**Background**

We overhaul compressed-air equipment in regional workshops and build our own test gear. Overhauled air regulators are now leak-tested and set by hand, one at a time. We need a guarded three-station test and setting bench, loaded by hand, with a manual bay beside the stations. We will build ten a year.

**Goals**

- Leak-test each regulator at 10 bar and turn its adjusting screw under pressure, at 2.1 N m and 200 rpm, up to three turns inward.
- Load one station while the others run.
- Regulator: body 52 wide, 44 deep and 54 mm high. Two 8 mm ports face left and right, 36.3 mm above its base. An M6 screw on top ends in a 10 mm hexagon, 7 mm high, whose top is 68 mm above the base. The base has a 7 mm locating hole, 11 mm deep, 14 and 10 mm off centre.
- Detect a regulator that is loaded the wrong way round.
- Leave 200 mm free above a seated regulator, and put its centre no more than 500 mm behind the bench's front edge.
- Give the manual bay 600 mm of clear width.

**Constraints**

- Work surface at 900 mm, level with neighbouring benches.
- At most 2.7 m long, 1.1 m deep and 2.2 m high; at most 750 kg. It must roll into place and then stand firm.
- Supplies: 220 V single phase, with an electrical load up to 480 W before supply losses, and workshop air at 6 bar. The bench must add no oil to the test air.
- Keep the hands of the operator, and of anyone beside them, out of moving parts (ISO 13855, ISO 13851). Electrical equipment to IEC 60204-1.
- If power or air fails, nothing may drop, and on loss of power the regulator must vent.
- Valves and wiring must be reachable without dismantling a station.

## Design

**Three stations inside 2.7 m**

Each regulator needs three things at once: a seal on both ports, a firm hold, and a driven socket on its screw. One driving head on a cross slide could serve all three nests. It would have to sweep about a metre over places where hands are loading, so one running station would lock the others. I give each station its own head.

The seals set the pitch. A port cylinder, its bracket and its stroke reach 248 mm to each side of the spindle, so two neighbours need 496 mm. I put the stations 500 mm apart, at 1,090, 1,590 and 2,090 mm along a 2,400 mm frame. The manual bay takes the left end, behind a clear partition.

**Holding and sealing at 10 bar**

Screwed connections would seal well but cost the operator two threads per test. I press an acetal nose onto each port instead. Its 13 x 2.5 mm O-ring stands 0.5 mm proud, and the nose's face is the hard stop. The ring's recess is 17.8 mm wide, so 1 MPa pushes back with 1 x π/4 x 17.8² = 249 N. A 63 mm cylinder at 5 bar gives 1,560 N. That is six times the need, and a 40 mm bore would do. I accept the surplus because the same cylinder also works the clamp, so all nine seal and clamp cylinders are alike. The price is stout brackets: 1,560 N acting 43.3 mm above the station base makes 67.5 N m, which two M8 screws 35 mm from the bracket's heel hold at about 1 kN each.

The clamp pushes from behind, through the upright, against a steel jaw in front. The jaw's flat face ends 6.5 mm above the clamp's axis, so the regulator doesn't tip over it. The clamp closes first, then the seals. These forces close through the station base, and the frame doesn't feel them.

A pin in the nest enters the locating hole. Under a reversed regulator it stands 9 mm above the pocket's floor, and the seat switch should then see nothing.

**Reaching and turning the screw**

With the head raised, the socket's mouth is 325 mm above the table. It works at 80 mm, so the travel is 245 mm. A ball screw would do this, but I need only two positions, and it would bring a motor, a brake and a driver to each station. A 32 mm air cylinder lifts with π/4 x 32² x 0.5 = 402 N against about 70 N of head weight. It stands 90 mm beside the guide rail, because the spindle has the middle. The 36 N m that this causes puts about 430 N on each of two carriages 85 mm apart, which are rated at 26.5 kN.

The spindle motor gives 50 W. Through a 10:1 gearhead at 90% that is 45 / 20.9 = 2.15 N m at 200 rpm. A cross pin carries the torque into a sprung sleeve with 12 mm of float. If the flats don't line up, the socket rides on the hexagon and turns slowly at 30 rpm until it drops. Its 14 mm mouth catches a hexagon that is 1.2 mm off centre. After three turns inward, 2.7 mm of flat is still engaged.

**Hands, and the 500 mm reach**

Light curtains alone would be the easiest to work with. I assume a stopping time of 0.1 s. ISO 13855 then asks 2,000 x 0.1 = 200 mm from beam to nip, which with this tray, and the curtain on the front posts, puts the regulator 505 mm behind the front edge, over the limit. I therefore use two-hand buttons as the main safeguard: the air drives move only while both are held. They need 1,600 x 0.1 = 160 mm if their shrouds keep the hands from reaching ahead, and 250 mm more if not. The nearest nip, where a seal's holder draws back into its bracket, is about 174 mm from their centres. The curtain stays as a second condition, 111 mm ahead of the clamp's nip. It spans all three stations, and breaking it also pauses their spindles. The regulator's centre is now 417 mm behind the tray's edge.

**Air**

Workshop air at 6 bar can't make a 10 bar test. A 4:1 booster fills a 20 litre tank at 12 bar, protected by a 14 bar relief valve. Its feed branches off ahead of the lubricator. At each station the fill valve exhausts without power, and the isolating and vent valves stand open, so both sides of the regulator vent. The drive valves also exhaust, while pilot checks trap the air in the cylinders and hold the heads up.

**Structure and processes for ten a year**

Ten benches don't pay for tooling. A welded frame would need its pads machined after welding. I choose slotted 40 mm aluminium profile, sawn, drilled and tapped; its slots also take the panels, curtains and hinges wherever they are needed. The table is 12.7 mm steel plate, laser-cut, drilled in a jig and hard chromed. It weighs about 150 kg. Aluminium would save 100 kg but would dent under dropped regulators, and the mass limit doesn't ask for it.

Station bases, uprights and gussets are 6061 plate, the bases laser-cut and the others routed. Seal brackets and head plates are milled from the same alloy. Dowels locate the upright on the base, and rail and carriages lie against pins, so the spindle should come over the nest without adjustment. The tolerances from nest to socket, plate thicknesses included, must still be added up against the 1.2 mm that the mouth catches. Nest, socket and shaft are 42CrMo4, the socket hardened. Panels, consoles and control box are laser-cut sheet, folded where they need walls, which asks for one thickness per piece and square bends. The guard panes are 5 mm polycarbonate.

I buy the cylinders, guides, motors, valves, leak tester, screen, curtains and six levelling castors. Evenly shared, each castor carries 105 kg against a rating of 750 kg.

**Wiring, assembly and service**

Motor and sensor leads reach each head in two 16 mm conduits that loop over the upright. The test tubes hang in free bows that take up the seals' 48 mm stroke. An interface board behind each upright gathers the station's valve and sensor leads. The control gear has its own steel box under the manual bay, closed off from the air equipment and opened from the rear.

The frame goes together first, then castors, floor, cabinet units, doors and table. Each station is built aside, lowered onto its dowels and screwed down. Guard, screen, consoles, lines and panels follow. The rear panes unscrew from outside, which bares the boards and valves.

**Check against the brief**

The remedies below aren't in the model yet. It can't be released without the new curtains, the screens between and beside the stations, the touchscreen's new place, the buttons' new places and the lifts' pilot checks on their cylinders.

- Loading one station while the others run: missed in part. Leak tests go on, but a hand through the shared curtain pauses every spindle and air drive. A curtain for each station is the remedy, with a clear screen between neighbours so that a hand at one can't reach the next. Their cylinders are only 4 mm apart, so the screen must be cut out round them.
- 10 bar leak test: to be tested. Sealing force has a margin of six.
- No added oil: to be tested. The branch lies ahead of the lubricator, but the booster's own grease must be checked.
- Torque and speed: to be tested. 2.15 N m at 200 rpm is only 2% over the target, and the gearhead's 90% is assumed.
- Three turns inward: met, with 2.7 mm of flat left.
- Wrong-way detection: to be tested, because a regulator tilted on the pin may still reach the switch.
- Space above the regulator: met, 237 mm.
- Reach: met, 417 mm.
- Manual bay: met, 690 mm between the curtains.
- Work surface: met, 900.6 mm, and 902.6 mm on the manual bay's mat.
- Size: met, about 2,442 x 986 x 1,931 mm with air coupling, cord and screw heads.
- Mass: 630 kg by estimate, to be weighed.
- Rolling and standing firm: to be tested, on six castors with screw-down pads.
- Electrical load: to be tested. Motors are limited to 12 A and I allow 7 A for controls, so 19 x 24 = 456 W; the controls' share must be measured with the new curtains.
- Operator's hands: missed at the spindles, which turn while the hands are free. Only the curtain guards them, with 111 + 22 = 133 mm to their axis against the 200 mm asked; the curtain in the next line is the remedy. At the air drives: to be tested, since the 0.1 s is assumed. The path between button caps, over the shrouds, is 240 + 2 x 12 = 264 mm against the 260 mm asked; an assessor must confirm that reading, and that the shrouds save the extra 250 mm.
- A second person's hands: missed. The curtain's distance covers only 111 / 2,000 = 0.055 s, and the front is open below the lowest beam, 84 mm above the table, and above the highest, at 314 mm. I traded this for reach and open loading. A taller curtain set 200 - 111 = 89 mm further forward is the remedy, with the gaps to the frame closed at both ends of the row, and its height and final distance worked out to ISO 13855 from the measured stopping time. The stations' buttons must then move ahead of it and the touchscreen out of its way, or the hands on them would break its beams.
- IEC 60204-1: to be tested. The control gear is closed off from the air equipment. The standard rules out green for two-hand buttons and red for a reset button, so mine are black and blue. The electrical tests are still to be done.
- Power or air failure: missed in part, and otherwise to be tested on a loaded head, with the regulator under pressure. The pilot checks sit in the valve island, so a lift tube that bursts or slips off would still let the head sink. Before release the lifts' checks must move to their cylinders' own ports.
- Access for service: met, from the rear. With the panes off, a station's valves lie about 300 mm in and its board 365 mm, and nothing on the station has to come off first.

design.py (build123d, millimetres) builds the pieces and their assembly, and ends with product, the parts list, where each made piece names the folder of its shop programs. Part 1 of 5:

FILE: design.py
"""Three-station bench that leak-tests air regulators and sets their adjusting screws."""

import math
from collections import defaultdict
from contextlib import contextmanager

from build123d import *


X, Y, Z = Vector(1, 0, 0), Vector(0, 1, 0), Vector(0, 0, 1)
HERE = [(0, 0, 0)]
SIDES = (-1, 1)

# Stock sheet and plate
T15, T19, T23, T30, T34, T48, T127, T159 = 1.52, 1.9, 2.28, 3.04, 3.42, 4.76, 12.7, 15.88
RELIEF = 0.5  # between two bends at a corner
EDGE_BREAK = 0.3  # chamfer on the cut edges that a hand meets

# Threads and their holes
G18, G14 = 9.73, 13.16  # ISO 228 G1/8 and G1/4
PORT_DRILL, PORT_THREAD, PORT_DEEP = 8.8, 7, 11
PITCH = {3: 0.5, 4: 0.7, 5: 0.8, 6: 1, 8: 1.25, 10: 1.5, 12: 1.75, 16: 2, G18: 0.907, G14: 1.337}
CLEAR = {3: 3.4, 4: 4.5, 5: 5.5, 6: 6.6, 8: 9, 10: 11}
SPOT = {6: 11, 8: 14, 10: 21}  # counterbores for ISO 4762 heads
SUNK = {6: 6.5, 8: 8.5}
CLINCH = {4: 5.4, 5: 6.4, 6: 8.7}  # holes for self-clinching nuts
PIN_PRESS, PIN_SLIP, PIN_SLIDE = 0.02, 0.03, 3  # reamed under and over an ISO 2338 m6 pin; a dowel's slot is longer by the last
WASHER_T, TOOTHED = {6: 1.6, 10: 2}, {4: (8, 0.5), 6: (11, 0.7)}  # DIN 6797: diameter, thickness
CSK = 2.24  # ISO 10642 head, in diameters

# Frame profile, slot 8
P = 40
SLOT, LIP, SLOT_WIDE, SLOT_DEEP, CORE, PROFILE_R = 8.2, 4.5, 20, 12.2, 6.8, 3
VOID, VOID_AT = 5, 15
JOINT_SUNK, JOINT_THREAD, CAP_THREAD = 13, 21, 13

# Base frame
LENGTH, DEPTH = 2400, 640
CASTOR_H, CASTOR_LIFT, CASTOR_TOP_T, WHEEL_D, WHEEL_W, CASTOR_TRAIL = 150, 15, 6, 75, 30, 42  # standing on its pad
CASTOR_PAD_X, HANDWHEEL_Z = -30, (-66, -50)
CASTOR_AXLE = (CASTOR_TRAIL, 0, WHEEL_D / 2 + CASTOR_LIFT - CASTOR_H)
BASE_Z = CASTOR_H + T159
FLOOR_Z = BASE_Z + P
POST_H, OPENING_H = 642, 366
STRUT_H = POST_H - OPENING_H - P
MID_Z = FLOOR_Z + OPENING_H + P / 2
FRAME_TOP = FLOOR_Z + POST_H + P
TABLE_Z = FRAME_TOP + T127
FRONT_Y, REAR_Y = P / 2, DEPTH - P / 2
END_X = (P / 2, LENGTH - P / 2)
SPAN = DEPTH - 2 * P
DOOR_POST_X = (810, 1340, 1870)
REAR_POST_X = (750, 1400, 1930)
STRUT_X = (870, *REAR_POST_X)
CROSS_X = (70, 640, 1280, 1780, 2330)
CASTOR_X = CROSS_X[::2]
CASTOR_Y, CASTOR_TURNS = 75, (170, -50, 100)
CASTOR_HOLES = [(x, y, 0) for x in (-35, 35) for y in (-35, 35)]
CASTOR_PLATE_SCREWS = [(-60, FRONT_Y, 0), (60, FRONT_Y, 0), (0, 160, 0), (0, 185, 0)]
FLOOR_SCREWS = [(x, y, T30) for x in CROSS_X for y in (70, 540)]
TABLE_SCREWS = [(x, y, T127) for x in CROSS_X for y in (160, 540)]
LIFTING_HOLES = [(x, y) for x in (560, LENGTH - 560) for y in (220, DEPTH - 220)]  # for M12 eye bolts
PANEL_H = POST_H + 2 * P
END_PANEL_SCREWS = [(x, 0, z) for x in (-300, 300) for z in (80, PANEL_H - 80)]
COVER_W = REAR_POST_X[0] + P / 2
REAR_PANEL_W = (LENGTH - COVER_W) / 2
REAR_PANEL_SCREWS = [(x, 0, z) for x in (-355, 0, 355) for z in (P / 2, PANEL_H - P / 2)]
COVER_H, COVER_SCREWS = 604, [(s * (COVER_W - P) / 2, 0, z) for s in SIDES for z in (80, 320, 560)]
INLET_SCREWS = [(s * x, 0, z) for s in SIDES for x, z in (((COVER_W - P) / 2, COVER_H + 24), (200, PANEL_H - P / 2))]
ISOLATOR_AT, MAINS_AT, INLET_EARTH_AT, AIR_IN_AT = (-260, 0, 645), (-180, 0, 645), (-120, 0, 645), (230, 0, 293)

# Doors
WIDE_DOOR, NARROW_DOOR, DOOR_H, DOOR_GAP, CAP_T = 444, 360, 352, 3, 5
DOOR_Z = FLOOR_Z + OPENING_H / 2
DOORS = [(P, 1, NARROW_DOOR), (DOOR_POST_X[0] - P, -1, NARROW_DOOR), (DOOR_POST_X[0] + P, 1, WIDE_DOOR),
         (DOOR_POST_X[2] - P, -1, WIDE_DOOR), (LENGTH - P, -1, WIDE_DOOR)]  # hinged edge, hand, width
HINGE_Z, HINGE_H, HINGE_T, HINGE_PIN = 122, 36, 6, (DOOR_GAP / 2, -7, 0)
PULL_IN, PULL_W, PULL_H = 86, 30, 88
CATCH_IN = 70
PANEL_LAP = 8  # how far door panels reach into a slot
GASKET_W, GASKET_GROOVE, GASKET_LEAD = 7.6, 2.1, 0.8  # 0.3 of room a side, to the slot and to the panel
RIB_X, RIB_FOOT, RIB_LAND, RIB_CRUSH = (-3.2, -1.2), 1.2, 0.2, 0.04  # the gasket's crush ribs, from the slot's mouth
NAME_PLATE, NAME_PLATE_AT = (110, 44), (58, 112)  # on the first door

# Console and tray
CONSOLE_D, CONSOLE_H, CONSOLE_SKIRT, SEAM_X = 140, 226, 274, 820
CONSOLE_SECTION = [(0, -CONSOLE_SKIRT), (0, -CONSOLE_H), (-CONSOLE_D, -CONSOLE_H), (-CONSOLE_D, 0), (-1, 0)]
CONSOLE_SPANS = ((0, SEAM_X - 1), (SEAM_X + 1, LENGTH))
STUB_X, STUB_L, STUB_SCREW_Y, SKIRT_SCREW_Z = (160, 790, 850, 1340, 1840, 2265), 130, -90, -254
BUTTON_X, BUTTON_Y, LEGEND_Y, BUTTON_HOLE = (-132, -44, 44, 132), -45, -95, 22.3  # IEC 60947-5-1 22 mm hole
SHROUD_H, SHROUD_DEEP = 15, 12  # ISO 13851: over 260 from one two-hand button to the other, across their shrouds
MANUAL_X = 550
TRAY_D, TRAY_H, TRAY_DROP = 130, 36, 62
TRAY_SECTION = [(-TRAY_D / 2, TRAY_H), (-TRAY_D / 2, 0), (TRAY_D / 2, 0), (TRAY_D / 2, TRAY_H)]
TRAY_BRACKET_X = (60, 780, 985, 1560, 2290)
BRACKET_W, BRACKET_T, SMALL_BRACKET, LARGE_BRACKET = 38, 6, (40, 24), (80, 56)  # leg, hole from the corner

# Guard
GUARD_H, PANE_T, PANE_HOLE = 980, 5, 7.5
ROOF_Z = TABLE_Z + GUARD_H
FRONT_GUARD_X, REAR_GUARD_X, ROOF_RAIL_X = (810,), (1380, 2010), (870, 1420, 1910)
PANE_SCREW_Z = (70, 490, 910)
END_PANE_SCREWS = [(y, z, 0) for y in (FRONT_Y, REAR_Y) for z in PANE_SCREW_Z]
REAR_PANE_SCREWS = [(x, z, 0) for x in (*END_X, *REAR_GUARD_X) for z in PANE_SCREW_Z] + [(x, GUARD_H + P / 2, 0) for x in (460, 940, 1520, 1860, 2120)]
ROOF_SCREWS = [(x, y, PANE_T) for x in (-520, 0, 520) for y in (-300, 300)]
LIGHT_X, LIGHT_D, LIGHT_BASE, LENS_H, LIGHT_RING, LIGHT_SCREW = (190, 902, 1912, 2250), 50, 105, 57, 11, 34
CURTAIN_Z, CURTAIN_H, CURTAIN_W, CURTAIN_CAP = 68, 262, 28, 10
BEAM_PITCH, BEAM_COUNT, BEAM_Y = 10, 24, -8.5
PARTITION_X, PARTITION_FEET = FRONT_GUARD_X[0] + PANE_T / 2, (260, 560)  # its face toward the stations
GROMMET_HOLE, GUARD_GROMMET = 70, (REAR_GUARD_X[0], 510)
TRUNK_Z, TRUNK_L, TRUNK_SCREWS = 110, 830, [(0, 0, z) for z in (50, 415, 780)]

# Screen housing
SCREEN_X, SCREEN_W, SCREEN_H, SCREEN_D, SCREEN_BACK = 1332, 380, 376, 100, 34
SCREEN_SCREWS = [(x * (SCREEN_W / 2 - 12), y * (SCREEN_H / 2 - 12), T30) for x in (-1, 0, 1) for y in (-1, 0, 1) if x or y]
HANGER_X, SCREEN_GLANDS = (-150, -75, 0, 75, 150), [(20, 120, 0), (60, 120, 0)]
HMI_UP, HMI_CUT = 31, (296, 218)
CONTROL_X, CONTROL_DOWN = (-110, -58, -6, 46, 106), -138

# Station: origin on the table, on the spindle's axis
STATION_X, STATION_Y = (1090, 1590, 2090), 145
LOOP_SIDE = (-1, 1, 1)  # side of each head that its cables come from
CLOSED = ((1, 0, 0), (1, 1, 1), (1, 1, 1))  # left seal, right seal, clamp
UPRIGHT_W, UPRIGHT_TOP, UPRIGHT_Y = 270, 745, 100
BACK_Y = UPRIGHT_Y + T159
GUSSET_X, GUSSET_D, GUSSET_TOP = 122, 160, 600
FLANK_X = GUSSET_X + T159 / 2
GUSSET_SCREW_Z = (140, 286, 432, 578)
GUSSET_EXTRA_Z = (181, 222)  # two more screws in the gusset that carries the valves
GUSSET_FOOT_Y, UPRIGHT_FOOT_X = (150, 250), (-70, 70)
TUBE_WINDOW, WIRE_WINDOW = (175, 130), (180, 325)
BASE_SCREWS = [(x, y, T127) for x in (-85, 85) for y in (-32, 270)]
BASE_DOWELS = [(-104, -32, T127), (-104, 270, T127)]  # of each pair of dowels, the second stands in a slot
UPRIGHT_DOWELS = [(s * 92, UPRIGHT_Y + T159 / 2, T127) for s in SIDES]
DOWEL_L, DOWEL_IN = 16, 9  # the short dowels, and how deep they are pressed into an edge
GROMMET_Y = 345

# Fixture
PORT_Z, CLAMP_Z = 56, 66
PART_W, PART_D, PART_H, PART_HEX = 52, 44, 54, 10
NEST_W, NEST_D, NEST_H, NEST_POCKET, NEST_PLAY, NEST_R = 120, 80, 25, 18, 0.4, 5
PART_Z = T127 + NEST_H - NEST_POCKET
NEST_SCREWS, NEST_DOWELS = [(s * 48, y) for s in SIDES for y in (-10, 28)], [(s * 48, 9) for s in SIDES]
NEST_SLOT_DEEP, NEST_LEAD = 12.5, 2
KEY_AT = (14, 10)  # a part that is the wrong way round stands on this pin, above the part sensor
PART_SENSOR_AT, PART_SENSOR_L = (0, PART_D / 2 + 1, NEST_H - NEST_POCKET + 5), 30
NEST_MOUTH = 8  # how far the pocket runs out past the nest's front
JAW_H, JAW_PRONG, JAW_LEAD, JAW_SLOPE, JAW_SCREWS = 65, 20, 3, 30, [(x, -PART_D / 2, 16) for x in (-35, 35)]
SEAL_BRACKET_X, SEAL_BRACKET_W, SEAL_BRACKET_H, PLATE = 136, 90, 92, 13
FOOT_L, FOOT_W, FOOT_H = 32, 42, 22  # of a seal bracket, toward the nest
FOOT_SCREW_X, FOOT_DOWEL_X, FOOT_HOLE_Y = 22, 8, 11.5
CYL_SIDE, CYL_L, CYL_BORE, CYL_ROD, CYL_STROKE, CYL_NOSE, CYL_PORT, CYL_CAP = 75.5, 99, 63, 16, 50, 8, 8.2, 16  # ISO 21287
CYL_THREAD, CYL_HOLES = 16, [(u * 56.5 / 2, v * 56.5 / 2) for u in SIDES for v in SIDES]
CLOSING = 48  # stroke at which seals and clamp meet the part; in an empty nest they run on to the cylinder's cap
SWITCH_OPEN, SWITCH_SHUT = -72, -26  # over the piston at home, and closed on a part
HOLDER_AF, HOLDER_L, HOLDER_STUD, HOLDER_PORT, NOSE_D, NOSE_L, NOSE_STUD, AIRWAY = 25.4, 37, 14, 20, 28, 30, 20, 4
RING_BORE, RING_CORD, RING_SEAT = 13, 2.5, 2  # O-ring 13 x 2.5, squeezed 20%
RING_D = RING_BORE + 2 * RING_CORD - 0.2  # the recess grips the ring
KEEPER_SEAT, KEEPER_PRESS, KEEPER_L, KEEPER_NECK, KEEPER_D, KEEPER_H = 7, 0.08, 6, 8.6, 13.4, 1.9
PAD_D, PAD_SUNK = 40, 14
PAD_BORE, BACKING_D, BACKING_T = 16, 36, 5
PAD_L = BACK_Y - CYL_NOSE - CLOSING - PART_D / 2

# Lift
STROKE, LIFT_X, LIFT_Y, LIFT_Z, LIFT_BLOCK_H = 245, -90, 52, 350, 18
LIFT_L, LIFT_D, LIFT_NOSE, LIFT_NOSE_L, LIFT_PORTS, LIFT_SWITCH_Z = 319.5, 38, 30, 26, (-10, -308), (-45, -270)
TEE_W, TEE_NOSE, TEE_EAR, TEE_SCREW, CORNER_R = 90, 42, 16, 36, 8
STOP_Z, STOP_BLOCK_H, STOP_ROWS, LIFT_ROWS = 276, 40, (10, 30), (LIFT_BLOCK_H / 2,)
RAIL_Z, RAIL_L, RAIL_W, RAIL_H, GUIDE_W, GUIDE_H = 325, 425, 23, 22, 48, 40  # ISO 12090 size 25
RAIL_SCREW_Z = [RAIL_Z + 30 + 60 * k for k in range(7)]
GUIDE_Z, GUIDE_HOLES = (618, 703), [(x, z) for x in (-17.5, 17.5) for z in (-17.5, 17.5)]
RAIL_PINS = [(RAIL_W / 2 + 3, 0, z) for z in RAIL_SCREW_Z[::6]]  # the rail's datum edge lies against them
PIN_PROUD = 4

# Head, raised
HEAD_W, HEAD_FRONT, CARRIAGE_T, CARRIAGE_FOOT, EAR_Z = 120, -48, T159, 585, 700
CARRIAGE_Y = UPRIGHT_Y - GUIDE_H - CARRIAGE_T
CHEEK_Z, CHEEK_H = 659, 104
CHEEK_X = (HEAD_W - PLATE) / 2
MOTOR_Z = CHEEK_Z + CHEEK_H + PLATE
CHEEK_END_Y, CHEEK_BACK_Z, CHEEK_SIDE_Z = (-32, 12), (26, 80), (30, 56)
CHEEK_DOWEL_Y, CHEEK_DOWEL_Z = sum(CHEEK_END_Y) / 2, sum(CHEEK_BACK_Z) / 2
GUIDE_PINS = [(GUIDE_W / 2 + 3, 0, z - CHEEK_Z) for z in GUIDE_Z]  # the carriages' datum faces lie against them
MOTOR_SIDE, GEARHEAD_H, MOTOR_H, MOTOR_PILOT, MOTOR_SHAFT, MOTOR_SHAFT_L, MOTOR_LEAD_Z = 80, 58, 112, 34, 10, 32, 110
MOTOR_HOLES = [(47 * math.cos(math.radians(a)), 47 * math.sin(math.radians(a))) for a in range(45, 360, 90)]  # 80 mm frame, bolt circle 94
HUB_D, HUB_L, SPIDER_L, SHAFT_FLAT = 30, 17, 14, 4.5
SENSOR_Z, SENSOR_TIP, SENSOR_L, SENSOR_CAP, SENSOR_W = (608, 566), (13, 10.5), 62, 16, 30
SHELF_Z, CONDUIT_X, CONDUIT_D, LOOP_TOP = 750, (84, 106), 16, 975
ANCHOR_Y, ANCHOR_Z, ANCHOR_SCREWS = 150, 600, [(-12, 0, -32), (12, 0, -32)]
ANCHOR_X, ANCHOR_W = 86, 52
SENSOR_SECTION = [(60, 0), (0, 0), (0, SENSOR_Z[1] - 18 - SHELF_Z)]
ANCHOR_SECTION = [(50, 0), (0, 0), (0, -44)]

# Spindle
BEARING_BORE, BEARING_D, BEARING_W = 12, 28, 8  # 6001
CARTRIDGE_D, CARTRIDGE_L, FLANGE_D, FLANGE_T, CARTRIDGE_BORE = 36, 37, 58, 8, 24
CARTRIDGE_Z = CHEEK_Z - CARTRIDGE_L
FLANGE_HOLES = [(x, y) for x in (-17, 17) for y in (-17, 17)]
SHAFT_TOP, SHAFT_THREAD, SHAFT_END, COLLAR_D, DOG_D, DOG_Z = 107, 48, -100, 16, 24, (-20, -8)
SPACER_BORE, FLAT_L, DOG_FLAT, CENTRE_DEEP, VENT_D = 12.2, 14, 8.5, 2.5, 2
SPRING_L, SPRING_FREE, SPRING_D, SPRING_WIRE = 40, 52, 16, 1.2
SLEEVE_D, SLEEVE_L, SLEEVE_BORE_L, FLOAT, PIN_D, PIN_L, PIN_DOWN, PIN_SLOT = 19.05, 209, 56, 12, 4, 18, 22, 4.3
SLEEVE_TOP = CARTRIDGE_Z + DOG_Z[0] - SPRING_L
SOCKET_D, SOCKET_L, SHANK_D, SHANK_L, SOCKET_AF, SOCKET_DEEP, SOCKET_MOUTH = 18, 28, 10, 20, 10.3, 10, 14
SPINDLE_RPM, FINDING_RPM, FINDING_TURN, RIDE = 200, 30, 30, 6.5  # the socket rides on the hexagon and turns slowly, until the lower proximity switch sees it drop

# Instruments and test valves
GAUGE_X, GAUGE_Z, GAUGE_PLATE_H = 186, 460, 96
GAUGE_D, GAUGE_BACK, GAUGE_FLANGE = 63, 20, 2
GAUGE_SCREWS = [(36 * math.cos(math.radians(a)), 36 * math.sin(math.radians(a))) for a in (90, 210, 330)]
GAUGE_STUD, GAUGE_SPIGOT, GAUGE_WASHER = 11, (5, 2), 1.5  # EN 837-1 G1/4 B, with a flat washer round its spigot
REGULATOR_X, REGULATOR_Z, REGULATOR_PLATE_H, REGULATOR_SIDE, REGULATOR_SCREW = 208, 360, 40, 50, 18
INSTRUMENT_Y, INSTRUMENT_SCREW_Y, INSTRUMENT_SCREW_Z = 118, 28, 11
INSTRUMENT_SECTION = [(0, 40), (0, 0), (106, 0)]
VALVE_Y, VALVE_Z, VALVE_OUT, VALVE_SCREWS = 195, (270, 225, 185), 13, [(4, -19, 10), (4, 19, -10)]  # fill, isolate, vent
SENSING_Y, SENSING_T, SENSING_D, SENSING_H = 135, 26, 30, 68
ELBOW_RISE, LONG_ELBOW_RISE, ELBOW_ARM = 14, 30, 21  # the long elbow sends the left nose's tube along the upright's face
REAR_BOW = (((26, 76, 233), (-3, -1, 0)), ((-32, 46, 217), (-7, -5, -5)))  # places and headings of that tube behind the spindle, 320 long, with the seal closed
SLACK_BOW = ((2, 186), (8, 180))  # y and z of the middle of the right nose's tube, 215 long, with the seal open and closed
STEM_L = VALVE_Y - 10 - SENSING_Y - SENSING_D / 2  # to the floor of a valve's socket
SENSING_Z, SENSING_PORT_Z, SENSING_SCREW_Y = (VALVE_Z[1] + VALVE_Z[2]) / 2, (VALVE_Z[1] - VALVE_Z[2]) / 2, 8
READOUT_STATION, READOUT_X, READOUT_Z, READOUT_L, READOUT_CUT = 2, 222, (735, 657, 579), 70, (92, 45)  # IEC 61554 96 x 48
READOUT_SCREWS = [(GUSSET_X, 0, z) for z in (545, 640, 730)]
ISLAND_Z, ISLAND_PORT_X, ISLAND_PORT_Y = 250, (-48, -24, 24, 48), (165, 185)
ISLAND_SCREWS = [(-70, 0, 20), (70, 0, 50)]
BOARD_Z, BOARD_W, BOARD_H, BOARD_T, STANDOFF_H = 470, 200, 90, 1.6, 12
BOARD_HOLES = [(x, y) for x in (-95, 0, 95) for y in (-24, 24)]
BOARD_ROW = 38  # terminal rows from the board's middle
BOARD_LOWER = {"lift": (-87, 3), "left seal": (-70, 3), "clamp": (-53, 3), "island": (-21, 9), "right seal": (11, 3), "part": (28, 3),
               "vent": (42, 2), "isolate": (54, 2), "fill": (66, 2), "outlet": (78, 2), "inlet": (90, 2)}  # terminal block: place along the bench, poles
BOARD_UPPER = {"supply": (-82, 4), "outputs": (-42, 11), "inputs": (21, 13), "head": (66, 4)}

# Cabinet
BOX_W, BOX_H, BOX_D, PLATE_STANDOFF = 686, 636, 150, 10  # the control box opens to the rear
BOX_AT = (REAR_POST_X[0] - (P + BOX_W) / 2, DEPTH - BOX_D, FLOOR_Z + T30 + BOX_H / 2)
BOX_FEET = [p for p in FLOOR_SCREWS if p[0] < COVER_W and p[1] > BOX_AT[1]]
BOX_FOOT_SCREWS = [(BOX_AT[0] - x, -BOX_H / 2, y - BOX_AT[1]) for x, y, _ in BOX_FEET]
BOX_SIDE_SCREWS = [(-BOX_W / 2, y, BOX_D - P / 2) for y in (-60, 260)]
ENTRY_AT, ENTRY_CUT, ENTRY_PITCH, ENTRY_COLUMNS, ENTRY_ROWS, ENTRY_T = (175, 215, 0), (230, 48), 14, 16, 3, 8
ENTRY_SCREWS = [(s * 126, t * 22, 0) for s in SIDES for t in SIDES]
ELECTRIC_SIZE, ELECTRIC_DOWN = (640, 460), 67
ELECTRIC_AT = (BOX_AT[0], BOX_AT[1] + PLATE_STANDOFF + T23, BOX_AT[2] - ELECTRIC_DOWN)
ELECTRIC_SCREWS = [(s * 305, 0, t * 210) for s in SIDES for t in SIDES]
DIN_Z, DIN_L, DIN_SCREW_X = (120, -130), 600, (-290, 0, 290)
EARTH_BAR_AT, EARTH_BAR_SCREWS, EARTH_WAYS = (-200, 0, 205), [(s * 66, 0, 0) for s in SIDES], range(-52, 53, 8)
BOX_EARTH_AT, PANEL_EARTH_AT, FLOOR_EARTH_AT, TABLE_EARTH_AT = (-80, 60, 0), (-50, 0, 470), (800, 520, T30), (840, 500, 0)
COVER_EARTH_AT, FRAME_EARTH_AT = (-130, 0, 580), (REAR_POST_X[1], DEPTH - P, 500)
PLUG_D = 37
PLUG_AT = (COVER_W + 100, DEPTH + 70, PLUG_D / 2)
AIR_AT, AIR_W, AIR_SECTION = (2060, 200, T30), 520, [(0, 320), (0, 0), (90, 0)]  # a stand just behind the last door
AIR_FEET = [(x, y, 0) for x in (-200, 0, 200) for y in (24, 74)]
AIR_SET_AT, AIR_SET_SCREWS, AIR_BRANCH_X = (120, 0, 250), [(-55, 0, 40), (55, 0, 40)], 6
PILOT_TAP, PILOT_TAP_OUT, PILOT_TAP_RISE = (-32, -23, 0), 10, 21  # an elbow in the 5 bar regulator's rear gauge port
SPLITTER_AT, SPLITTER_W, SPLITTER_SCREWS = (-140, 0, 150), 130, [(-30, 0, -25), (30, 0, -25)]
DUMP_AT, DUMP_H, DUMP_SCREWS = [(x, -40, 14) for x in (-40, 0, 40)], 28, [(-10, -5, 0), (10, -5, 0)]
TANK_AT, TANK_SCREWS = (1075, 330, T30), [(x, y, 0) for x in (-130, 130) for y in (-140, 140)]
TANK_INLET, TANK_GAUGE, TANK_DRAIN, TANK_VALVE_H = (40, 0, 294), (-40, -140, 170), (-80, -150, 14), 50
BOOSTER_AT, BOOSTER_SCREWS = (1175, 110, T30), [(-60, -42, 0), (60, 42, 0)]
TESTER_AT, TESTER_SCREWS = (1600, 90, T30), [(-30, -12, 0), (30, -12, 0)]
TESTER_PORTS = [(x, 382, 160) for x in (-40, 20, 80)]
TESTER_PILOT, TESTER_LINES_Y = (120, 382, 160), 560  # Rc 1/4 inlet for the air that works the tester's valves, 4 to 7 bar


# ---------------------------------------------------------------- features

def aim(point, way, x=None):
    """A place at point whose z runs along way."""
    way = Vector(way)
    return Plane(Vector(point), x_dir=x or (Y if abs(way.X) > 0.9 else X), z_dir=way).location


def shifted(points, by):
    return [Vector(p) + Vector(by) for p in points]


def block(xs, ys, zs, mode=Mode.ADD):
    with Locations(tuple(sum(v) / 2 for v in (xs, ys, zs))):
        Box(*(abs(v[1] - v[0]) for v in (xs, ys, zs)), mode=mode)


def both(size):
    return -size / 2, size / 2


def boss(d, length, points=HERE, way=Z, mode=Mode.ADD):
    with Locations(*[aim(p, way) for p in points]):
        Cylinder(d / 2, length, align=(Align.CENTER, Align.CENTER, Align.MIN), mode=mode)


def drill(d, depth, points=HERE, way=Z, blind=False):
    """Holes from points along way; a blind one ends in the drill's point."""
    boss(d, depth, points, way, Mode.SUBTRACT)
    if blind:
        sink(d, 0, 0.3 * d, shifted(points, way * depth), way)


def sink(wide, narrow, depth, points, way):
    with Locations(*[aim(p, way) for p in points]):
        Cone(wide / 2, narrow / 2, depth, align=(Align.CENTER, Align.CENTER, Align.MIN), mode=Mode.SUBTRACT)


def tap(m, depth, points, way):
    """Blind tapped holes: the thread, and the tap drill three pitches deeper."""
    drill(round(m - PITCH[m], 1), depth + 3 * PITCH[m], points, way, blind=True)
    drill(m, depth, points, way)


def counterbore(m, through, points, way, sunk=None):
    drill(CLEAR[m], through, points, way)
    drill(SPOT[m], sunk or SUNK[m], points, way)


def countersink(m, through, points, way):
    drill(CLEAR[m], through, points, way)
    sink(CSK * m, m, (CSK - 1) * m / 2, points, way)


def dowel_seat(points, way):
    """Blind reamed holes, into which the short dowels are pressed."""
    drill(5.8, DOWEL_IN + 0.5, points, way, blind=True)
    drill(6 - PIN_PRESS, DOWEL_IN, points, way)


def dowel_slot(d, depth, point, along, way):
    """The second dowel of a pair stands in a slot that points at the first, so their pitch needn't match."""
    with BuildSketch(Plane(point, along, way)) as face:
        SlotOverall(d + PIN_SLIDE, d + PIN_SLIP)
    extrude(face.sketch, depth, mode=Mode.SUBTRACT)


def pad(w, h, r, amount, plane=Plane.XY, mode=Mode.ADD):
    """A rectangle with round corners, extruded."""
    with BuildSketch(plane) as face:
        RectangleRounded(w, h, r)
    extrude(face.sketch, amount, mode=mode)


def hexagon(af, amount, plane=Plane.XY, mode=Mode.ADD):
    with BuildSketch(plane) as face:
        RegularPolygon(af / 2, 6, major_radius=False)
    extrude(face.sketch, amount, mode=mode)


def prism(corners, amount, plane=Plane.XY, mode=Mode.ADD):
    """An outline, extruded along the plane's normal; a corner's third number is its radius."""
    with BuildSketch(plane) as face:
        Polygon(*[c[:2] for c in corners], align=None)
        for u, v, radius in (c for c in corners if len(c) == 3):
            fillet(face.vertices().sort_by_distance((u, v, 0))[0], radius)
    extrude(face.sketch, amount, dir=plane.z_dir, mode=mode)


def turned(profile, mode=Mode.ADD):
    """A profile of (diameter, z), revolved about z."""
    with BuildSketch(Plane.XZ) as face:
        Polygon(*[(d / 2, z) for d, z in profile], align=None)
    revolve(face.sketch, Axis.Z, mode=mode)


def folded(section, t, width, plane):
    """Sheet that lies to the left of a line of square bends, with an inside radius of one thickness."""
    points = [Vector(p) for p in section]
    lefts = [Z.cross((b - a).normalized()) for a, b in zip(points, points[1:])]
    near, far = [section[0]], [tuple(points[0] + lefts[0] * t)[:2]]
    for p, a, b in zip(points[1:], lefts, lefts[1:]):
        outside = a.cross(b).Z > 0
        near.append((p.X, p.Y, 2 * t if outside else t))
        far.append((*tuple(p + (a + b) * t)[:2], t if outside else 2 * t))
    prism([*near, section[-1], tuple(points[-1] + lefts[-1] * t)[:2], *far[::-1]], width, plane)


def pan(w, h, deep, t):
    """A sheet pan on z = 0 with four walls and relieved corners."""
    for across, along, plane in ((w, h, Plane.XZ), (h, w, Plane.YZ)):
        wall = along - 4 * t - 2 * RELIEF
        folded([(-across / 2, deep), (-across / 2, 0), (across / 2, 0), (across / 2, deep)], t, wall, plane.offset(-wall / 2))


def profile_outline(cells=1):
    """Corners of the slotted profile, one or two cells of 40 wide."""
    floor = SLOT_WIDE / 4
    slot = [(SLOT / 2, 0), (SLOT / 2, LIP), (SLOT_WIDE / 2, LIP), (SLOT_WIDE / 2, SLOT_DEEP - floor), (floor, SLOT_DEEP)]
    slot = [(-u, v) for u, v in slot] + slot[::-1]
    corners = []
    for side in range(4):
        count, out = (cells, P / 2) if side % 2 == 0 else (1, cells * P / 2)
        edge = [(u + P * (k - (count - 1) / 2), v - out) for k in range(count) for u, v in slot] + [(count * P / 2, -out, PROFILE_R)]
        corners += [(*tuple(Vector(c[:2]).rotate(Axis.Z, 90 * side))[:2], *c[2:]) for c in edge]
    return corners


def profile_cores(cells=1):
    return [(P * (k - (cells - 1) / 2), 0) for k in range(cells)]


def profile_voids(cells=1):
    """Middle and size of each closed chamber."""
    corner = [((s * (VOID_AT + P * (cells - 1) / 2), t * VOID_AT), (VOID, VOID)) for s in SIDES for t in SIDES]
    return corner + [((0, 0), (3 * VOID, P - VOID))] * (cells - 1)


def profile(length, plane, cells=1, tapped=(0, 1), thread_l=JOINT_THREAD):
    """A length of profile from plane; tapped names the ends whose cores take M8 screws."""
    prism(profile_outline(cells), length, plane)
    with BuildSketch(plane) as hollows:
        for middle, size in profile_voids(cells):
            with Locations(middle):
                Rectangle(*size)
        with Locations(*profile_cores(cells)):
            Circle(CORE / 2)
    extrude(hollows.sketch, length, mode=Mode.SUBTRACT)
    for end in tapped:
        drill(8, thread_l, [plane.from_local_coords((*c, end * length)) for c in profile_cores(cells)], plane.z_dir * (1 - 2 * end))


def joint_holes(points, way):
    """Stepped holes across a profile, at points on its centre line, for the screws of butt joints."""
    counterbore(8, P, shifted(points, way * (-P / 2)), way, JOINT_SUNK)


def along_x(xs, y=0, z=0):
    return [(x, y, z) for x in xs]


def along_z(zs, x=0, y=0):
    return [(x, y, z) for z in zs]


# ---------------------------------------------------------------- frame

def long_rail(*rows):
    """A rail between the corner posts, with rows of (places, way) for its joints."""
    with BuildPart() as rail:
        profile(LENGTH - 2 * P, Plane.YZ.offset(P))
        for xs, way in rows:
            joint_holes(along_x(xs), way)
    return rail.part


def make_front_bottom_rail():
    return long_rail(([x + s * P / 2 for x in DOOR_POST_X for s in SIDES], Z), (CROSS_X, Y))


def make_front_middle_rail():
    return long_rail(([x + s * P / 2 for x in DOOR_POST_X for s in SIDES], -Z), (STRUT_X, Z))


def make_front_top_rail():
    return long_rail((STRUT_X, -Z), (CROSS_X, Y), (STUB_X, -Y))


def make_rear_bottom_rail():
    return long_rail((REAR_POST_X, Z), (CROSS_X, -Y))


def make_rear_top_rail():
    return long_rail((REAR_POST_X, -Z), (CROSS_X, -Y))


def plain_bar(length, plane, cells=1, tapped=(0, 1)):
    with BuildPart() as bar:
        profile(length, plane, cells, tapped)
    return bar.part


def make_cross_rail():
    return plain_bar(SPAN, Plane.ZX)


def make_door_post():
    return plain_bar(OPENING_H, Plane.XY, cells=2)


def make_strut():
    return plain_bar(STRUT_H, Plane.XY)


def make_rear_post():
    return plain_bar(POST_H, Plane.XY)


def make_guard_post():
    return plain_bar(GUARD_H, Plane.XY, tapped=(1,))


def make_console_bearer():
    return plain_bar(STUB_L, Plane.ZX, tapped=(1,))


def make_corner_post():
    with BuildPart() as post:
        profile(ROOF_Z - BASE_Z, Plane.XY, tapped=(1,))
        joint_holes(along_z((P / 2, MID_Z - BASE_Z, PANEL_H - P / 2)), X)
    return post.part


def top_beam(posts, way):
    with BuildPart() as beam:
        profile(LENGTH, Plane.YZ, tapped=())
        joint_holes(along_x((*END_X, *posts)), -Z)
        joint_holes(along_x(ROOF_RAIL_X), way)
    return beam.part


def make_front_beam():
    return top_beam(FRONT_GUARD_X, Y)


def make_rear_beam():
    return top_beam(REAR_GUARD_X, -Y)


def make_castor_plate():
    with BuildPart() as plate:
        pad(140, 196, 6, T159, Plane((0, 100, 0)))
        drill(CLEAR[6], T159, CASTOR_PLATE_SCREWS)
        countersink(10, T159, shifted(CASTOR_HOLES, (0, CASTOR_Y, T159)), -Z)
    return plate.part


def make_table():
    notch = P + 3
    with BuildPart() as table:
        block((0, LENGTH), (0, DEPTH), (0, T127))
        with Locations(*[(x, y) for x in (0, LENGTH) for y in (0, DEPTH)]):
            Box(2 * notch, 2 * notch, 4 * T127, mode=Mode.SUBTRACT)
        countersink(8, T127, TABLE_SCREWS, -Z)
        for d, points in ((8, BASE_SCREWS), (8 - PIN_PRESS, BASE_DOWELS)):
            drill(d, T127, [p for x in STATION_X for p in shifted(points, (x, STATION_Y, 0))], -Z)
        drill(4, T127, [TABLE_EARTH_AT])
        drill(12, T127, LIFTING_HOLES)
        drill(6, T127, [(PARTITION_X + SMALL_BRACKET[1], y) for y in PARTITION_FEET])
        drill(6, T127, along_x(FRONT_GUARD_X, P + SMALL_BRACKET[1]) + along_x(REAR_GUARD_X, DEPTH - P - SMALL_BRACKET[1]))
        drill(GROMMET_HOLE, T127, [*along_x(STATION_X, STATION_Y + GROMMET_Y), GUARD_GROMMET])
    return table.part


def make_bench_mat():
    with BuildPart() as mat:
        pad(FRONT_GUARD_X[0] - 70, DEPTH - 44, 4, 2)
    return mat.part


def floor_nuts():
    units = ((TANK_SCREWS, TANK_AT), (BOOSTER_SCREWS, BOOSTER_AT), (TESTER_SCREWS, TESTER_AT), (AIR_FEET, AIR_AT))
    return {6: [p for unit in units for p in shifted(*unit)], 4: [FLOOR_EARTH_AT]}


def electrical_nuts():
    return {4: [(x, 0, z) for x in DIN_SCREW_X for z in (0, *DIN_Z)] + shifted(EARTH_BAR_SCREWS, EARTH_BAR_AT)}


def air_nuts():
    return {5: shifted(AIR_SET_SCREWS, AIR_SET_AT) + shifted(SPLITTER_SCREWS, SPLITTER_AT)}


def make_cabinet_floor():
    with BuildPart() as floor:
        pad(LENGTH - 8, SPAN - 4, 3, T30, Plane((LENGTH / 2, DEPTH / 2, 0)))
        drill(CLEAR[6], T30, FLOOR_SCREWS, -Z)
        for m, points in floor_nuts().items():
            drill(CLINCH[m], T30, points, -Z)
    return floor.part


def cover_panel(width, screws, height=PANEL_H, earth=PANEL_EARTH_AT):
    """A cabinet panel whose outer face lies on y = 0, with rows of vents."""
    pad(width, height - 4, 3, -T15, Plane.XZ.shift_origin((0, 0, height / 2)))
    drill(CLEAR[6], T15, screws, Y)
    drill(CLEAR[4], T15, [earth], Y)
    with BuildSketch(Plane.XZ) as vents:
        with Locations((0, 130), (0, height - 90)):
            with GridLocations(16, 0, 10, 1):
                SlotOverall(60, 6, rotation=90)
    extrude(vents.sketch, -T15, mode=Mode.SUBTRACT)


def make_left_panel():
    with BuildPart() as panel:
        cover_panel(DEPTH - 8, END_PANEL_SCREWS)
    return panel.part


def make_right_panel():
    with BuildPart() as panel:
        cover_panel(DEPTH - 8, END_PANEL_SCREWS)
        drill(16.3, T15, [AIR_IN_AT], Y)
    return panel.part


def make_rear_panel():
    with BuildPart() as panel:
        cover_panel(REAR_PANEL_W - 4, REAR_PANEL_SCREWS)
    return panel.part


def box_nuts():
    return [*shifted(ENTRY_SCREWS, ENTRY_AT), BOX_EARTH_AT]


def box_standoffs():
    return [(x, z - ELECTRIC_DOWN, 0) for x, _, z in ELECTRIC_SCREWS]


def make_control_box():
    """IEC 60204-1: it shuts the control gear off from the cupboard and its air equipment."""
    with BuildPart() as box:
        pan(BOX_W, BOX_H, BOX_D, T15)  # the welds that shut its corners are left out
        pad(*ENTRY_CUT, 3, T15, Plane(ENTRY_AT), Mode.SUBTRACT)
        drill(CLINCH[4], T15, box_nuts())
        drill(CLINCH[6], T15, box_standoffs())
        drill(PANE_HOLE, T15, BOX_FOOT_SCREWS, Y)
        drill(PANE_HOLE, T15, BOX_SIDE_SCREWS, X)
    return box.part


def make_control_cover():
    with BuildPart() as cover:
        cover_panel(COVER_W - 4, COVER_SCREWS, COVER_H, COVER_EARTH_AT)
    return cover.part


def make_inlet_panel():
    """It carries the isolator and the cord, and stays on when the cover comes off."""
    with BuildPart() as panel:
        pad(COVER_W - 4, PANEL_H - COVER_H - 2, 3, -T15, Plane.XZ.shift_origin((0, 0, (PANEL_H + COVER_H - 2) / 2)))
        for d, points in ((CLEAR[6], INLET_SCREWS), (CLEAR[4], [INLET_EARTH_AT]), (BUTTON_HOLE, [ISOLATOR_AT]), (16.3, [MAINS_AT])):
            drill(d, T15, points, Y)
    return panel.part


def make_electrical_plate():
    with BuildPart() as plate:
        pad(*ELECTRIC_SIZE, 4, -T23, Plane.XZ)
        drill(CLEAR[6], T23, ELECTRIC_SCREWS, Y)
        drill(CLINCH[4], T23, electrical_nuts()[4], Y)
    return plate.part


def make_air_plate():
    with BuildPart() as plate:
        folded(AIR_SECTION, T30, AIR_W, Plane.YZ.offset(-AIR_W / 2))
        drill(CLEAR[6], T30, AIR_FEET)
        drill(CLINCH[5], T30, air_nuts()[5], Y)
    return plate.part


# ---------------------------------------------------------------- doors and glazing

def make_door_stile():
    with BuildPart() as stile:
        profile(DOOR_H, Plane.XY.offset(-DOOR_H / 2), thread_l=CAP_THREAD)
        joint_holes(along_z(both(DOOR_H - P)), X)
    return stile.part


def make_wide_door_rail():
    return plain_bar(WIDE_DOOR - 2 * P, Plane.YZ)


def make_narrow_door_rail():
    return plain_bar(NARROW_DOOR - 2 * P, Plane.YZ)


def door_panel(width):
    with BuildPart() as panel:
        block(both(width - 2 * (P - PANEL_LAP)), both(T15), both(DOOR_H - 2 * (P - SLOT_DEEP) - 0.7))
        pad(PULL_W, PULL_H, 2, -T15, Plane.XZ.offset(T15 / 2).shift_origin((width / 2 - PULL_IN, -T15 / 2, 0)), Mode.SUBTRACT)
    return panel.part


def make_wide_door_panel():
    return door_panel(WIDE_DOOR)


def make_narrow_door_panel():
    return door_panel(NARROW_DOOR)


def make_name_plate():
    with BuildPart() as plate:
        pad(*NAME_PLATE, 2, 1.5)
    return plate.part


def crush_ribs(root, crest):
    """Corners of the ribs on one wall of the gasket, toward its mouth."""
    rib = ((-RIB_FOOT / 2, root), (-RIB_LAND / 2, crest), (RIB_LAND / 2, crest), (RIB_FOOT / 2, root))
    return [(x + u, y) for x in RIB_X for u, y in rib]


def gasket_outline():
    outer, inner = GASKET_W / 2, GASKET_GROOVE / 2
    half = [(-SLOT_DEEP, outer - GASKET_LEAD), (GASKET_LEAD - SLOT_DEEP, outer), *crush_ribs(outer, SLOT / 2 + RIB_CRUSH), (0, outer),
            (0, inner), *crush_ribs(inner, T15 / 2)[::-1], (-PANEL_LAP, inner)]
    return half + [(x, -y) for x, y in half[::-1]]


def make_door_gasket():
    """A soft channel that lines a slot and holds the panel's edge; its mouth lies on x = 0."""
    with BuildPart() as strip:  # only its ribs press on the slot's lips and on the panel's coat
        prism(gasket_outline(), DOOR_H - P - 8)
    return strip.part


def pane(start, end, holes):
    """It laps the table's edge, which lies on y = 0."""
    with BuildPart() as sheet:
        block((start, end), (-10, GUARD_H + P - 2), (0, PANE_T))
        drill(PANE_HOLE, PANE_T, [p for p in holes if start < p[0] < end])
    return sheet.part


def make_end_pane():
    return pane(2, DEPTH - 2, END_PANE_SCREWS)


def make_left_rear_pane():
    return pane(2, REAR_GUARD_X[0] - PANE_HOLE / 2, REAR_PANE_SCREWS)


def make_middle_rear_pane():
    return pane(REAR_GUARD_X[0] + PANE_HOLE / 2, REAR_GUARD_X[1] - PANE_HOLE / 2, REAR_PANE_SCREWS)


def make_right_rear_pane():
    return pane(REAR_GUARD_X[1] + PANE_HOLE / 2, LENGTH - 2, REAR_PANE_SCREWS)


def partition_holes():
    return [(y, SMALL_BRACKET[1], 0) for y in PARTITION_FEET] + [(REAR_Y, GUARD_H - SMALL_BRACKET[1], 0)]


def make_partition_pane():
    """It keeps hands in the manual bay from the first station. Its front edge stands in the guard post's slot; cables pass over it."""
    front, rear, top = P - PANEL_LAP, DEPTH - 2, GUARD_H - 2
    with BuildPart() as sheet:
        prism([(2 * P + 6, 2), (rear, 2), (rear, top), (100, top), (100, top - 18, 5), (front, top - 18), (front, P + 6), (2 * P + 6, P + 6, 5)], PANE_T)
        drill(PANE_HOLE, PANE_T, partition_holes())
    return sheet.part


def make_roof_pane():
    with BuildPart() as roof:
        pad(LENGTH / 2 - 4, DEPTH - 4, 4, PANE_T)
        drill(PANE_HOLE, PANE_T, ROOF_SCREWS, -Z)
    return roof.part


# ---------------------------------------------------------------- console, tray and screen

def within(xs, span):
    return [x for x in xs if span[0] < x < span[1]]


def console(span):
    with BuildPart() as sheet:
        folded(CONSOLE_SECTION, T19, span[1] - span[0], Plane.YZ.offset(span[0]))
        drill(CLEAR[6], T19, along_x(within(STUB_X, span), STUB_SCREW_Y))
        drill(CLEAR[6], T19, along_x(within((*END_X, *STRUT_X), span), 0, SKIRT_SCREW_Z), -Y)
        drill(BUTTON_HOLE, T19, [(x + u, BUTTON_Y, 0) for x in within((MANUAL_X, *STATION_X), span) for u in BUTTON_X])
        drill(CLEAR[6], T19, along_x(within(TRAY_BRACKET_X, span), -CONSOLE_D, -TRAY_DROP - LARGE_BRACKET[1]), -Y)
    return sheet.part


def make_left_console():
    return console(CONSOLE_SPANS[0])


def make_right_console():
    return console(CONSOLE_SPANS[1])


def make_console_end():
    front, bottom = 0.1 - CONSOLE_D, 0.1 - CONSOLE_H
    with BuildPart() as end:
        prism([(-1, 0), (front, 0, 3), (front, bottom, 3), (-1, bottom)], T19)
    return end.part


def make_console_stiffener():
    """It spreads a tray bracket's moment to the console's top and bottom."""
    with BuildPart() as bar:
        pad(74, CONSOLE_H - 8, 3, T48, Plane((0, -CONSOLE_H / 2, 0)))
        drill(CLEAR[6], T48, [(0, -TRAY_DROP - LARGE_BRACKET[1], 0)])
    return bar.part


def make_button_plate():
    with BuildPart() as plate:
        pad(320, 112, 4, T15, Plane((0, -CONSOLE_D / 2 - 4, 0)))
        drill(BUTTON_HOLE, T15, along_x(BUTTON_X, BUTTON_Y))
    return plate.part


def make_button_legend():
    with BuildPart() as legend:
        pad(36, 36, 2, 1.5)
    return legend.part


def make_readout_legend():
    with BuildPart() as legend:
        pad(76, 14, 2, 1.5)
    return legend.part


def tray(span):
    with BuildPart() as trough:  # in two lengths that meet at the console's seam
        folded(TRAY_SECTION, T23, span[1] - span[0], Plane.YZ.offset(span[0]))
        drill(CLEAR[6], T23, along_x(within(TRAY_BRACKET_X, span), TRAY_D / 2 - LARGE_BRACKET[1]))
    return trough.part


def make_left_tray():
    return tray(CONSOLE_SPANS[0])


def make_right_tray():
    return tray(CONSOLE_SPANS[1])


def make_tray_end():
    half = TRAY_D / 2 - T23 - 0.1
    with BuildPart() as end:
        prism([(-half, TRAY_H), (-half, T23, 3), (half, T23, 3), (half, TRAY_H)], T23)
    return end.part


def make_screen_housing():
    with BuildPart() as housing:
        pan(SCREEN_W, SCREEN_H, SCREEN_D, T15)  # the welds that shut its corners are left out
        drill(CLEAR[6], T15, along_x(HANGER_X, SCREEN_H / 2, SCREEN_BACK - FRONT_Y), -Y)
        drill(16.3, T15, SCREEN_GLANDS)
    return housing.part


def make_screen_doubler():
    """It backs the housing's top wall, where that hangs from the beam."""
    with BuildPart() as plate:
        block(both(SCREEN_W - 12), (3.5, SCREEN_D - 8), (0, T34))
        drill(CLEAR[6], T34, along_x(HANGER_X, SCREEN_BACK - FRONT_Y))
    return plate.part


def make_screen_rim():
    with BuildPart() as rim:
        pad(SCREEN_W - 2 * T15 - 0.2, SCREEN_H - 2 * T15 - 0.2, 2, T30)
        pad(SCREEN_W - 44, SCREEN_H - 44, 6, T30, mode=Mode.SUBTRACT)
        drill(3, T30, SCREEN_SCREWS, -Z)
    return rim.part


def make_screen_front():
    with BuildPart() as front:
        pad(SCREEN_W, SCREEN_H, 3, T30)
        pad(*HMI_CUT, 1, T30, Plane((0, HMI_UP, 0)), Mode.SUBTRACT)
        drill(BUTTON_HOLE, T30, along_x(CONTROL_X, CONTROL_DOWN))
        drill(CLEAR[3], T30, SCREEN_SCREWS, -Z)
    return front.part


def make_readout_panel():
    with BuildPart() as panel:
        prism([(108, 526, 3), (302, 526, 3), (302, 786, 3), (108, 786, 3)], -T30, Plane.XZ)
        for z in READOUT_Z:
            pad(*READOUT_CUT, 0.5, -T30, Plane.XZ.shift_origin((READOUT_X, 0, z)), Mode.SUBTRACT)
        drill(CLEAR[5], T30, READOUT_SCREWS, Y)
    return panel.part


# ---------------------------------------------------------------- station

def foot_holes(x, z=0):
    return [(x, s * FOOT_HOLE_Y, z) for s in SIDES]


def seal_feet(x):
    return [p for s in SIDES for p in foot_holes(s * (SEAL_BRACKET_X - x))]


def column_feet():
    return along_x(UPRIGHT_FOOT_X, UPRIGHT_Y + T159 / 2) + [(s * GUSSET_X, y, 0) for s in SIDES for y in GUSSET_FOOT_Y]


def gusset_screws(y):
    return [(s * GUSSET_X, y, z) for s in SIDES for z in GUSSET_SCREW_Z] + along_z(GUSSET_EXTRA_Z, GUSSET_X, y)


def tee_screws(x, y, z, rows):
    return [(x + s * TEE_SCREW, y, z + row) for s in SIDES for row in rows]


def instrument_screws(x, y, z):
    return [(x, y + INSTRUMENT_SCREW_Y, z + s * INSTRUMENT_SCREW_Z) for s in SIDES]


def make_station_base():
    with BuildPart() as base:
        pad(2 * (SEAL_BRACKET_X + PLATE) + 6, 340, 5, T127, Plane((0, 120, 0)))
        counterbore(8, T127, column_feet(), Z)
        counterbore(8, T127, BASE_SCREWS, -Z)
        for d, (first, second), along in ((8, BASE_DOWELS, Y), (6, UPRIGHT_DOWELS, X)):
            drill(d + PIN_SLIP, T127, [first], -Z)
            dowel_slot(d, T127, second, along, -Z)
        drill(8, T127, seal_feet(FOOT_SCREW_X))
        drill(6, T127, NEST_SCREWS)
        drill(6 - PIN_PRESS, T127, NEST_DOWELS + seal_feet(FOOT_DOWEL_X))
    return base.part

def make_upright():
    """Its front face lies on y = 0."""
    with BuildPart() as upright:
        block(both(UPRIGHT_W), (0, T159), (T127, UPRIGHT_TOP))
        counterbore(8, T159, gusset_screws(0), Y)
        counterbore(8, T159, [(u, 0, CLAMP_Z + v) for u, v in CYL_HOLES], Y)
        drill(PAD_D + 2, T159, [(0, 0, CLAMP_Z)], Y)
        drill(6, T159, along_z(RAIL_SCREW_Z), Y)
        drill(8, T159, tee_screws(LIFT_X, 0, LIFT_Z, LIFT_ROWS) + tee_screws(0, 0, STOP_Z, STOP_ROWS), Y)
        drill(6 - PIN_PRESS, T159, RAIL_PINS, Y)
        dowel_seat(shifted(UPRIGHT_DOWELS, Y * -UPRIGHT_Y), Z)
        drill(5, T159, READOUT_SCREWS, Y)
        tap(8, 18, along_x(UPRIGHT_FOOT_X, T159 / 2, T127), Z)
        tap(5, 10, shifted(ISLAND_SCREWS, (0, T159, ISLAND_Z)), -Y)
        tap(5, 10, [p for s in SIDES for p in shifted(ANCHOR_SCREWS, (s * ANCHOR_X, T159, ANCHOR_Z))], -Y)
        tap(3, 8, [(x, T159, BOARD_Z + z) for x, z in BOARD_HOLES], -Y)
    return upright.part


def make_gusset():
    """Its middle plane lies on x = 0; both gussets are drilled alike."""
    face = -T159 / 2
    with BuildPart() as gusset:
        prism([(BACK_Y, T127), (BACK_Y + GUSSET_D, T127), (BACK_Y + GUSSET_D, 120, 20), (BACK_Y + 50, GUSSET_TOP, 8), (BACK_Y, GUSSET_TOP)], T159, Plane.YZ.offset(face))
        drill(54, T159, [(face, *TUBE_WINDOW)], X)
        drill(40, T159, [(face, *WIRE_WINDOW)], X)
        tap(8, 16, along_z(GUSSET_SCREW_Z + GUSSET_EXTRA_Z, 0, BACK_Y), Y)
        tap(8, 18, [(0, y, T127) for y in GUSSET_FOOT_Y], Z)
        drill(5, T159, instrument_screws(face, INSTRUMENT_Y, GAUGE_Z) + instrument_screws(face, INSTRUMENT_Y, REGULATOR_Z), X)
        drill(4, T159, [(face, VALVE_Y + y, at + z) for at in VALVE_Z for _, y, z in VALVE_SCREWS], X)
        drill(4, T159, [(face, SENSING_Y + s * SENSING_SCREW_Y, SENSING_Z) for s in SIDES], X)
    return gusset.part


def make_seal_bracket():
    """It stands on z = 0 behind x = 0. Its foot points at the nest, so that the screws there hold the cylinder's moment about the heel."""
    axis = PORT_Z - T127
    with BuildPart() as bracket:
        half = [(SEAL_BRACKET_W / 2, 0), (SEAL_BRACKET_W / 2, SEAL_BRACKET_H, 4), (16, SEAL_BRACKET_H, 2), (16, axis - 16, 12)]
        prism(half + [(-c[0], *c[1:]) for c in half[::-1]], PLATE, Plane.YZ.offset(-PLATE))  # the slot lets the cylinder lift out
        block((0, FOOT_L), both(FOOT_W), (0, FOOT_H))
        drill(CLEAR[8], PLATE, [(-PLATE, u, axis + v) for u, v in CYL_HOLES], X)
        counterbore(8, FOOT_H, foot_holes(FOOT_SCREW_X, FOOT_H), -Z)
        drill(6 + PIN_SLIP, FOOT_H, foot_holes(FOOT_DOWEL_X))
    return bracket.part


def nest_pocket():
    return PART_W + NEST_PLAY, PART_D + 4 * NEST_PLAY + NEST_MOUTH, NEST_R


def make_nest():
    with BuildPart() as nest:
        pad(NEST_W, NEST_D, 4, NEST_H)
        pad(*nest_pocket(), -NEST_POCKET, Plane((0, -NEST_MOUTH / 2, NEST_H)), Mode.SUBTRACT)
        chamfer(nest.faces().sort_by(Axis.Z)[-1].inner_wires()[0].edges(), NEST_LEAD)  # lead-in for the part
        block(both(NEST_W), (-NEST_D, -PART_D / 2), (0, NEST_H), Mode.SUBTRACT)
        tap(6, 14, JAW_SCREWS, Y)
        counterbore(6, NEST_H, [(x, y, NEST_H) for x, y in NEST_SCREWS], -Z)
        drill(6 + PIN_SLIP, NEST_H, NEST_DOWELS[:1])
        dowel_slot(6, NEST_SLOT_DEEP, NEST_DOWELS[1], X, Z)
        drill(6 - PIN_PRESS, NEST_H, [KEY_AT])
        drill(8, NEST_D / 2, [(0, 0, PART_SENSOR_AT[2])], Y)  # M8 x 1
    return nest.part


def make_nest_jaw():
    """It shuts the nest's front. Its prong reaches above the clamp's axis, so the clamp neither tips the part nor bends its own rod."""
    half = [(46, 0), (46, NEST_H, 3), (JAW_PRONG / 2, NEST_H, 6), (JAW_PRONG / 2, JAW_H)]
    face, slope = -PART_D / 2, JAW_LEAD / math.tan(math.radians(JAW_SLOPE))
    with BuildPart() as jaw:
        prism(half + [(-c[0], *c[1:]) for c in half[::-1]], T127, Plane.XZ.offset(-face))
        prism([(face, JAW_H), (face - JAW_LEAD, JAW_H), (face, JAW_H - slope)], JAW_PRONG, Plane.YZ.offset(-JAW_PRONG / 2), Mode.SUBTRACT)  # lead-in for the part
        drill(CLEAR[6], T127, JAW_SCREWS, -Y)
    return jaw.part


def tee_block(height, rows):
    """A block with two ears against the upright; the origin lies on the axis of what it carries."""
    back, ear, nose = UPRIGHT_Y - LIFT_Y, UPRIGHT_Y - LIFT_Y - TEE_EAR, TEE_NOSE / 2
    half = [(nose, -nose, 6), (nose, ear, CORNER_R), (TEE_W / 2, ear), (TEE_W / 2, back)]
    prism(half + [(-c[0], *c[1:]) for c in half[::-1]], height)
    drill(CLEAR[8], TEE_EAR, tee_screws(0, back, 0, rows), -Y)


def make_lift_block():
    with BuildPart() as mount:
        tee_block(LIFT_BLOCK_H, LIFT_ROWS)
        drill(LIFT_NOSE + 0.3, LIFT_BLOCK_H)
    return mount.part


def make_stop_block():
    with BuildPart() as mount:
        tee_block(STOP_BLOCK_H, STOP_ROWS)
        drill(14, STOP_BLOCK_H)  # M14 x 1.5
    return mount.part


def make_carriage_plate():
    """Its front face lies on y = 0 and the cheeks' feet on z = 0."""
    foot, waist, ear, top, side, tail = CARRIAGE_FOOT - CHEEK_Z, -PLATE, EAR_Z - CHEEK_Z, CHEEK_H - 0.5, HEAD_W / 2, 35
    with BuildPart() as plate:
        prism([(-tail, foot, 3), (tail, foot, 3), (tail, waist, CORNER_R), (side, waist), (side, top), (-side, top), (-side, ear + 30, CORNER_R),
               (LIFT_X - 14, ear + 30, 3), (LIFT_X - 14, ear), (-side, ear, CORNER_R), (-side, waist), (-tail, waist, CORNER_R)], -CARRIAGE_T, Plane.XZ)
        counterbore(6, CARRIAGE_T, [(x, 0, at + z - CHEEK_Z) for at in GUIDE_Z for x, z in GUIDE_HOLES], Y)
        drill(CLEAR[6], CARRIAGE_T, [(s * CHEEK_X, 0, z) for s in SIDES for z in CHEEK_BACK_Z], Y)
        drill(6 + PIN_SLIP, CARRIAGE_T, along_x(both(2 * CHEEK_X), 0, CHEEK_DOWEL_Z), Y)
        drill(6 - PIN_PRESS, CARRIAGE_T, GUIDE_PINS, Y)
        tap(8, 16, [(LIFT_X, LIFT_Y - CARRIAGE_Y, ear)], Z)
    return plate.part


def cheek_dowels():
    """Mouth and way of the seats toward the carriage plate, the bearing plate and the motor plate."""
    return [((0, CARRIAGE_Y, CHEEK_DOWEL_Z), -Y), ((0, CHEEK_DOWEL_Y, 0), Z), ((0, CHEEK_DOWEL_Y, CHEEK_H), -Z)]


def make_head_cheek():
    with BuildPart() as cheek:
        block(both(PLATE), (HEAD_FRONT, CARRIAGE_Y), (0, CHEEK_H))
        tap(6, 14, [(0, y, 0) for y in CHEEK_END_Y], Z)
        tap(6, 14, [(0, y, CHEEK_H) for y in CHEEK_END_Y], -Z)
        tap(6, 16, along_z(CHEEK_BACK_Z, 0, CARRIAGE_Y), -Y)
        for mouth, way in cheek_dowels():
            dowel_seat([mouth], way)
        drill(5, PLATE, along_z(CHEEK_SIDE_Z, -PLATE / 2), X)
    return cheek.part


def cheek_screws(z):
    return [(s * CHEEK_X, y, z) for s in SIDES for y in CHEEK_END_Y]


def make_motor_plate():
    with BuildPart() as plate:
        block(both(HEAD_W), (HEAD_FRONT, CARRIAGE_Y + CARRIAGE_T), (0, PLATE))
        drill(MOTOR_PILOT, PLATE)
        sink(MOTOR_PILOT + 1, MOTOR_PILOT, 0.5, [(0, 0, PLATE)], -Z)
        drill(5, PLATE, MOTOR_HOLES)
        drill(CLEAR[6], PLATE, cheek_screws(0))
        drill(6 + PIN_SLIP, PLATE, along_x(both(2 * CHEEK_X), CHEEK_DOWEL_Y))
    return plate.part


def make_bearing_plate():
    with BuildPart() as plate:
        block(both(HEAD_W), (HEAD_FRONT, CARRIAGE_Y - 0.5), (0, PLATE))
        drill(CARTRIDGE_D, PLATE)
        sink(CARTRIDGE_D + 1, CARTRIDGE_D, 0.5, HERE, Z)
        drill(5, PLATE, FLANGE_HOLES)
        drill(CLEAR[6], PLATE, cheek_screws(0))
        drill(6 + PIN_SLIP, PLATE, along_x(both(2 * CHEEK_X), CHEEK_DOWEL_Y))
    return plate.part
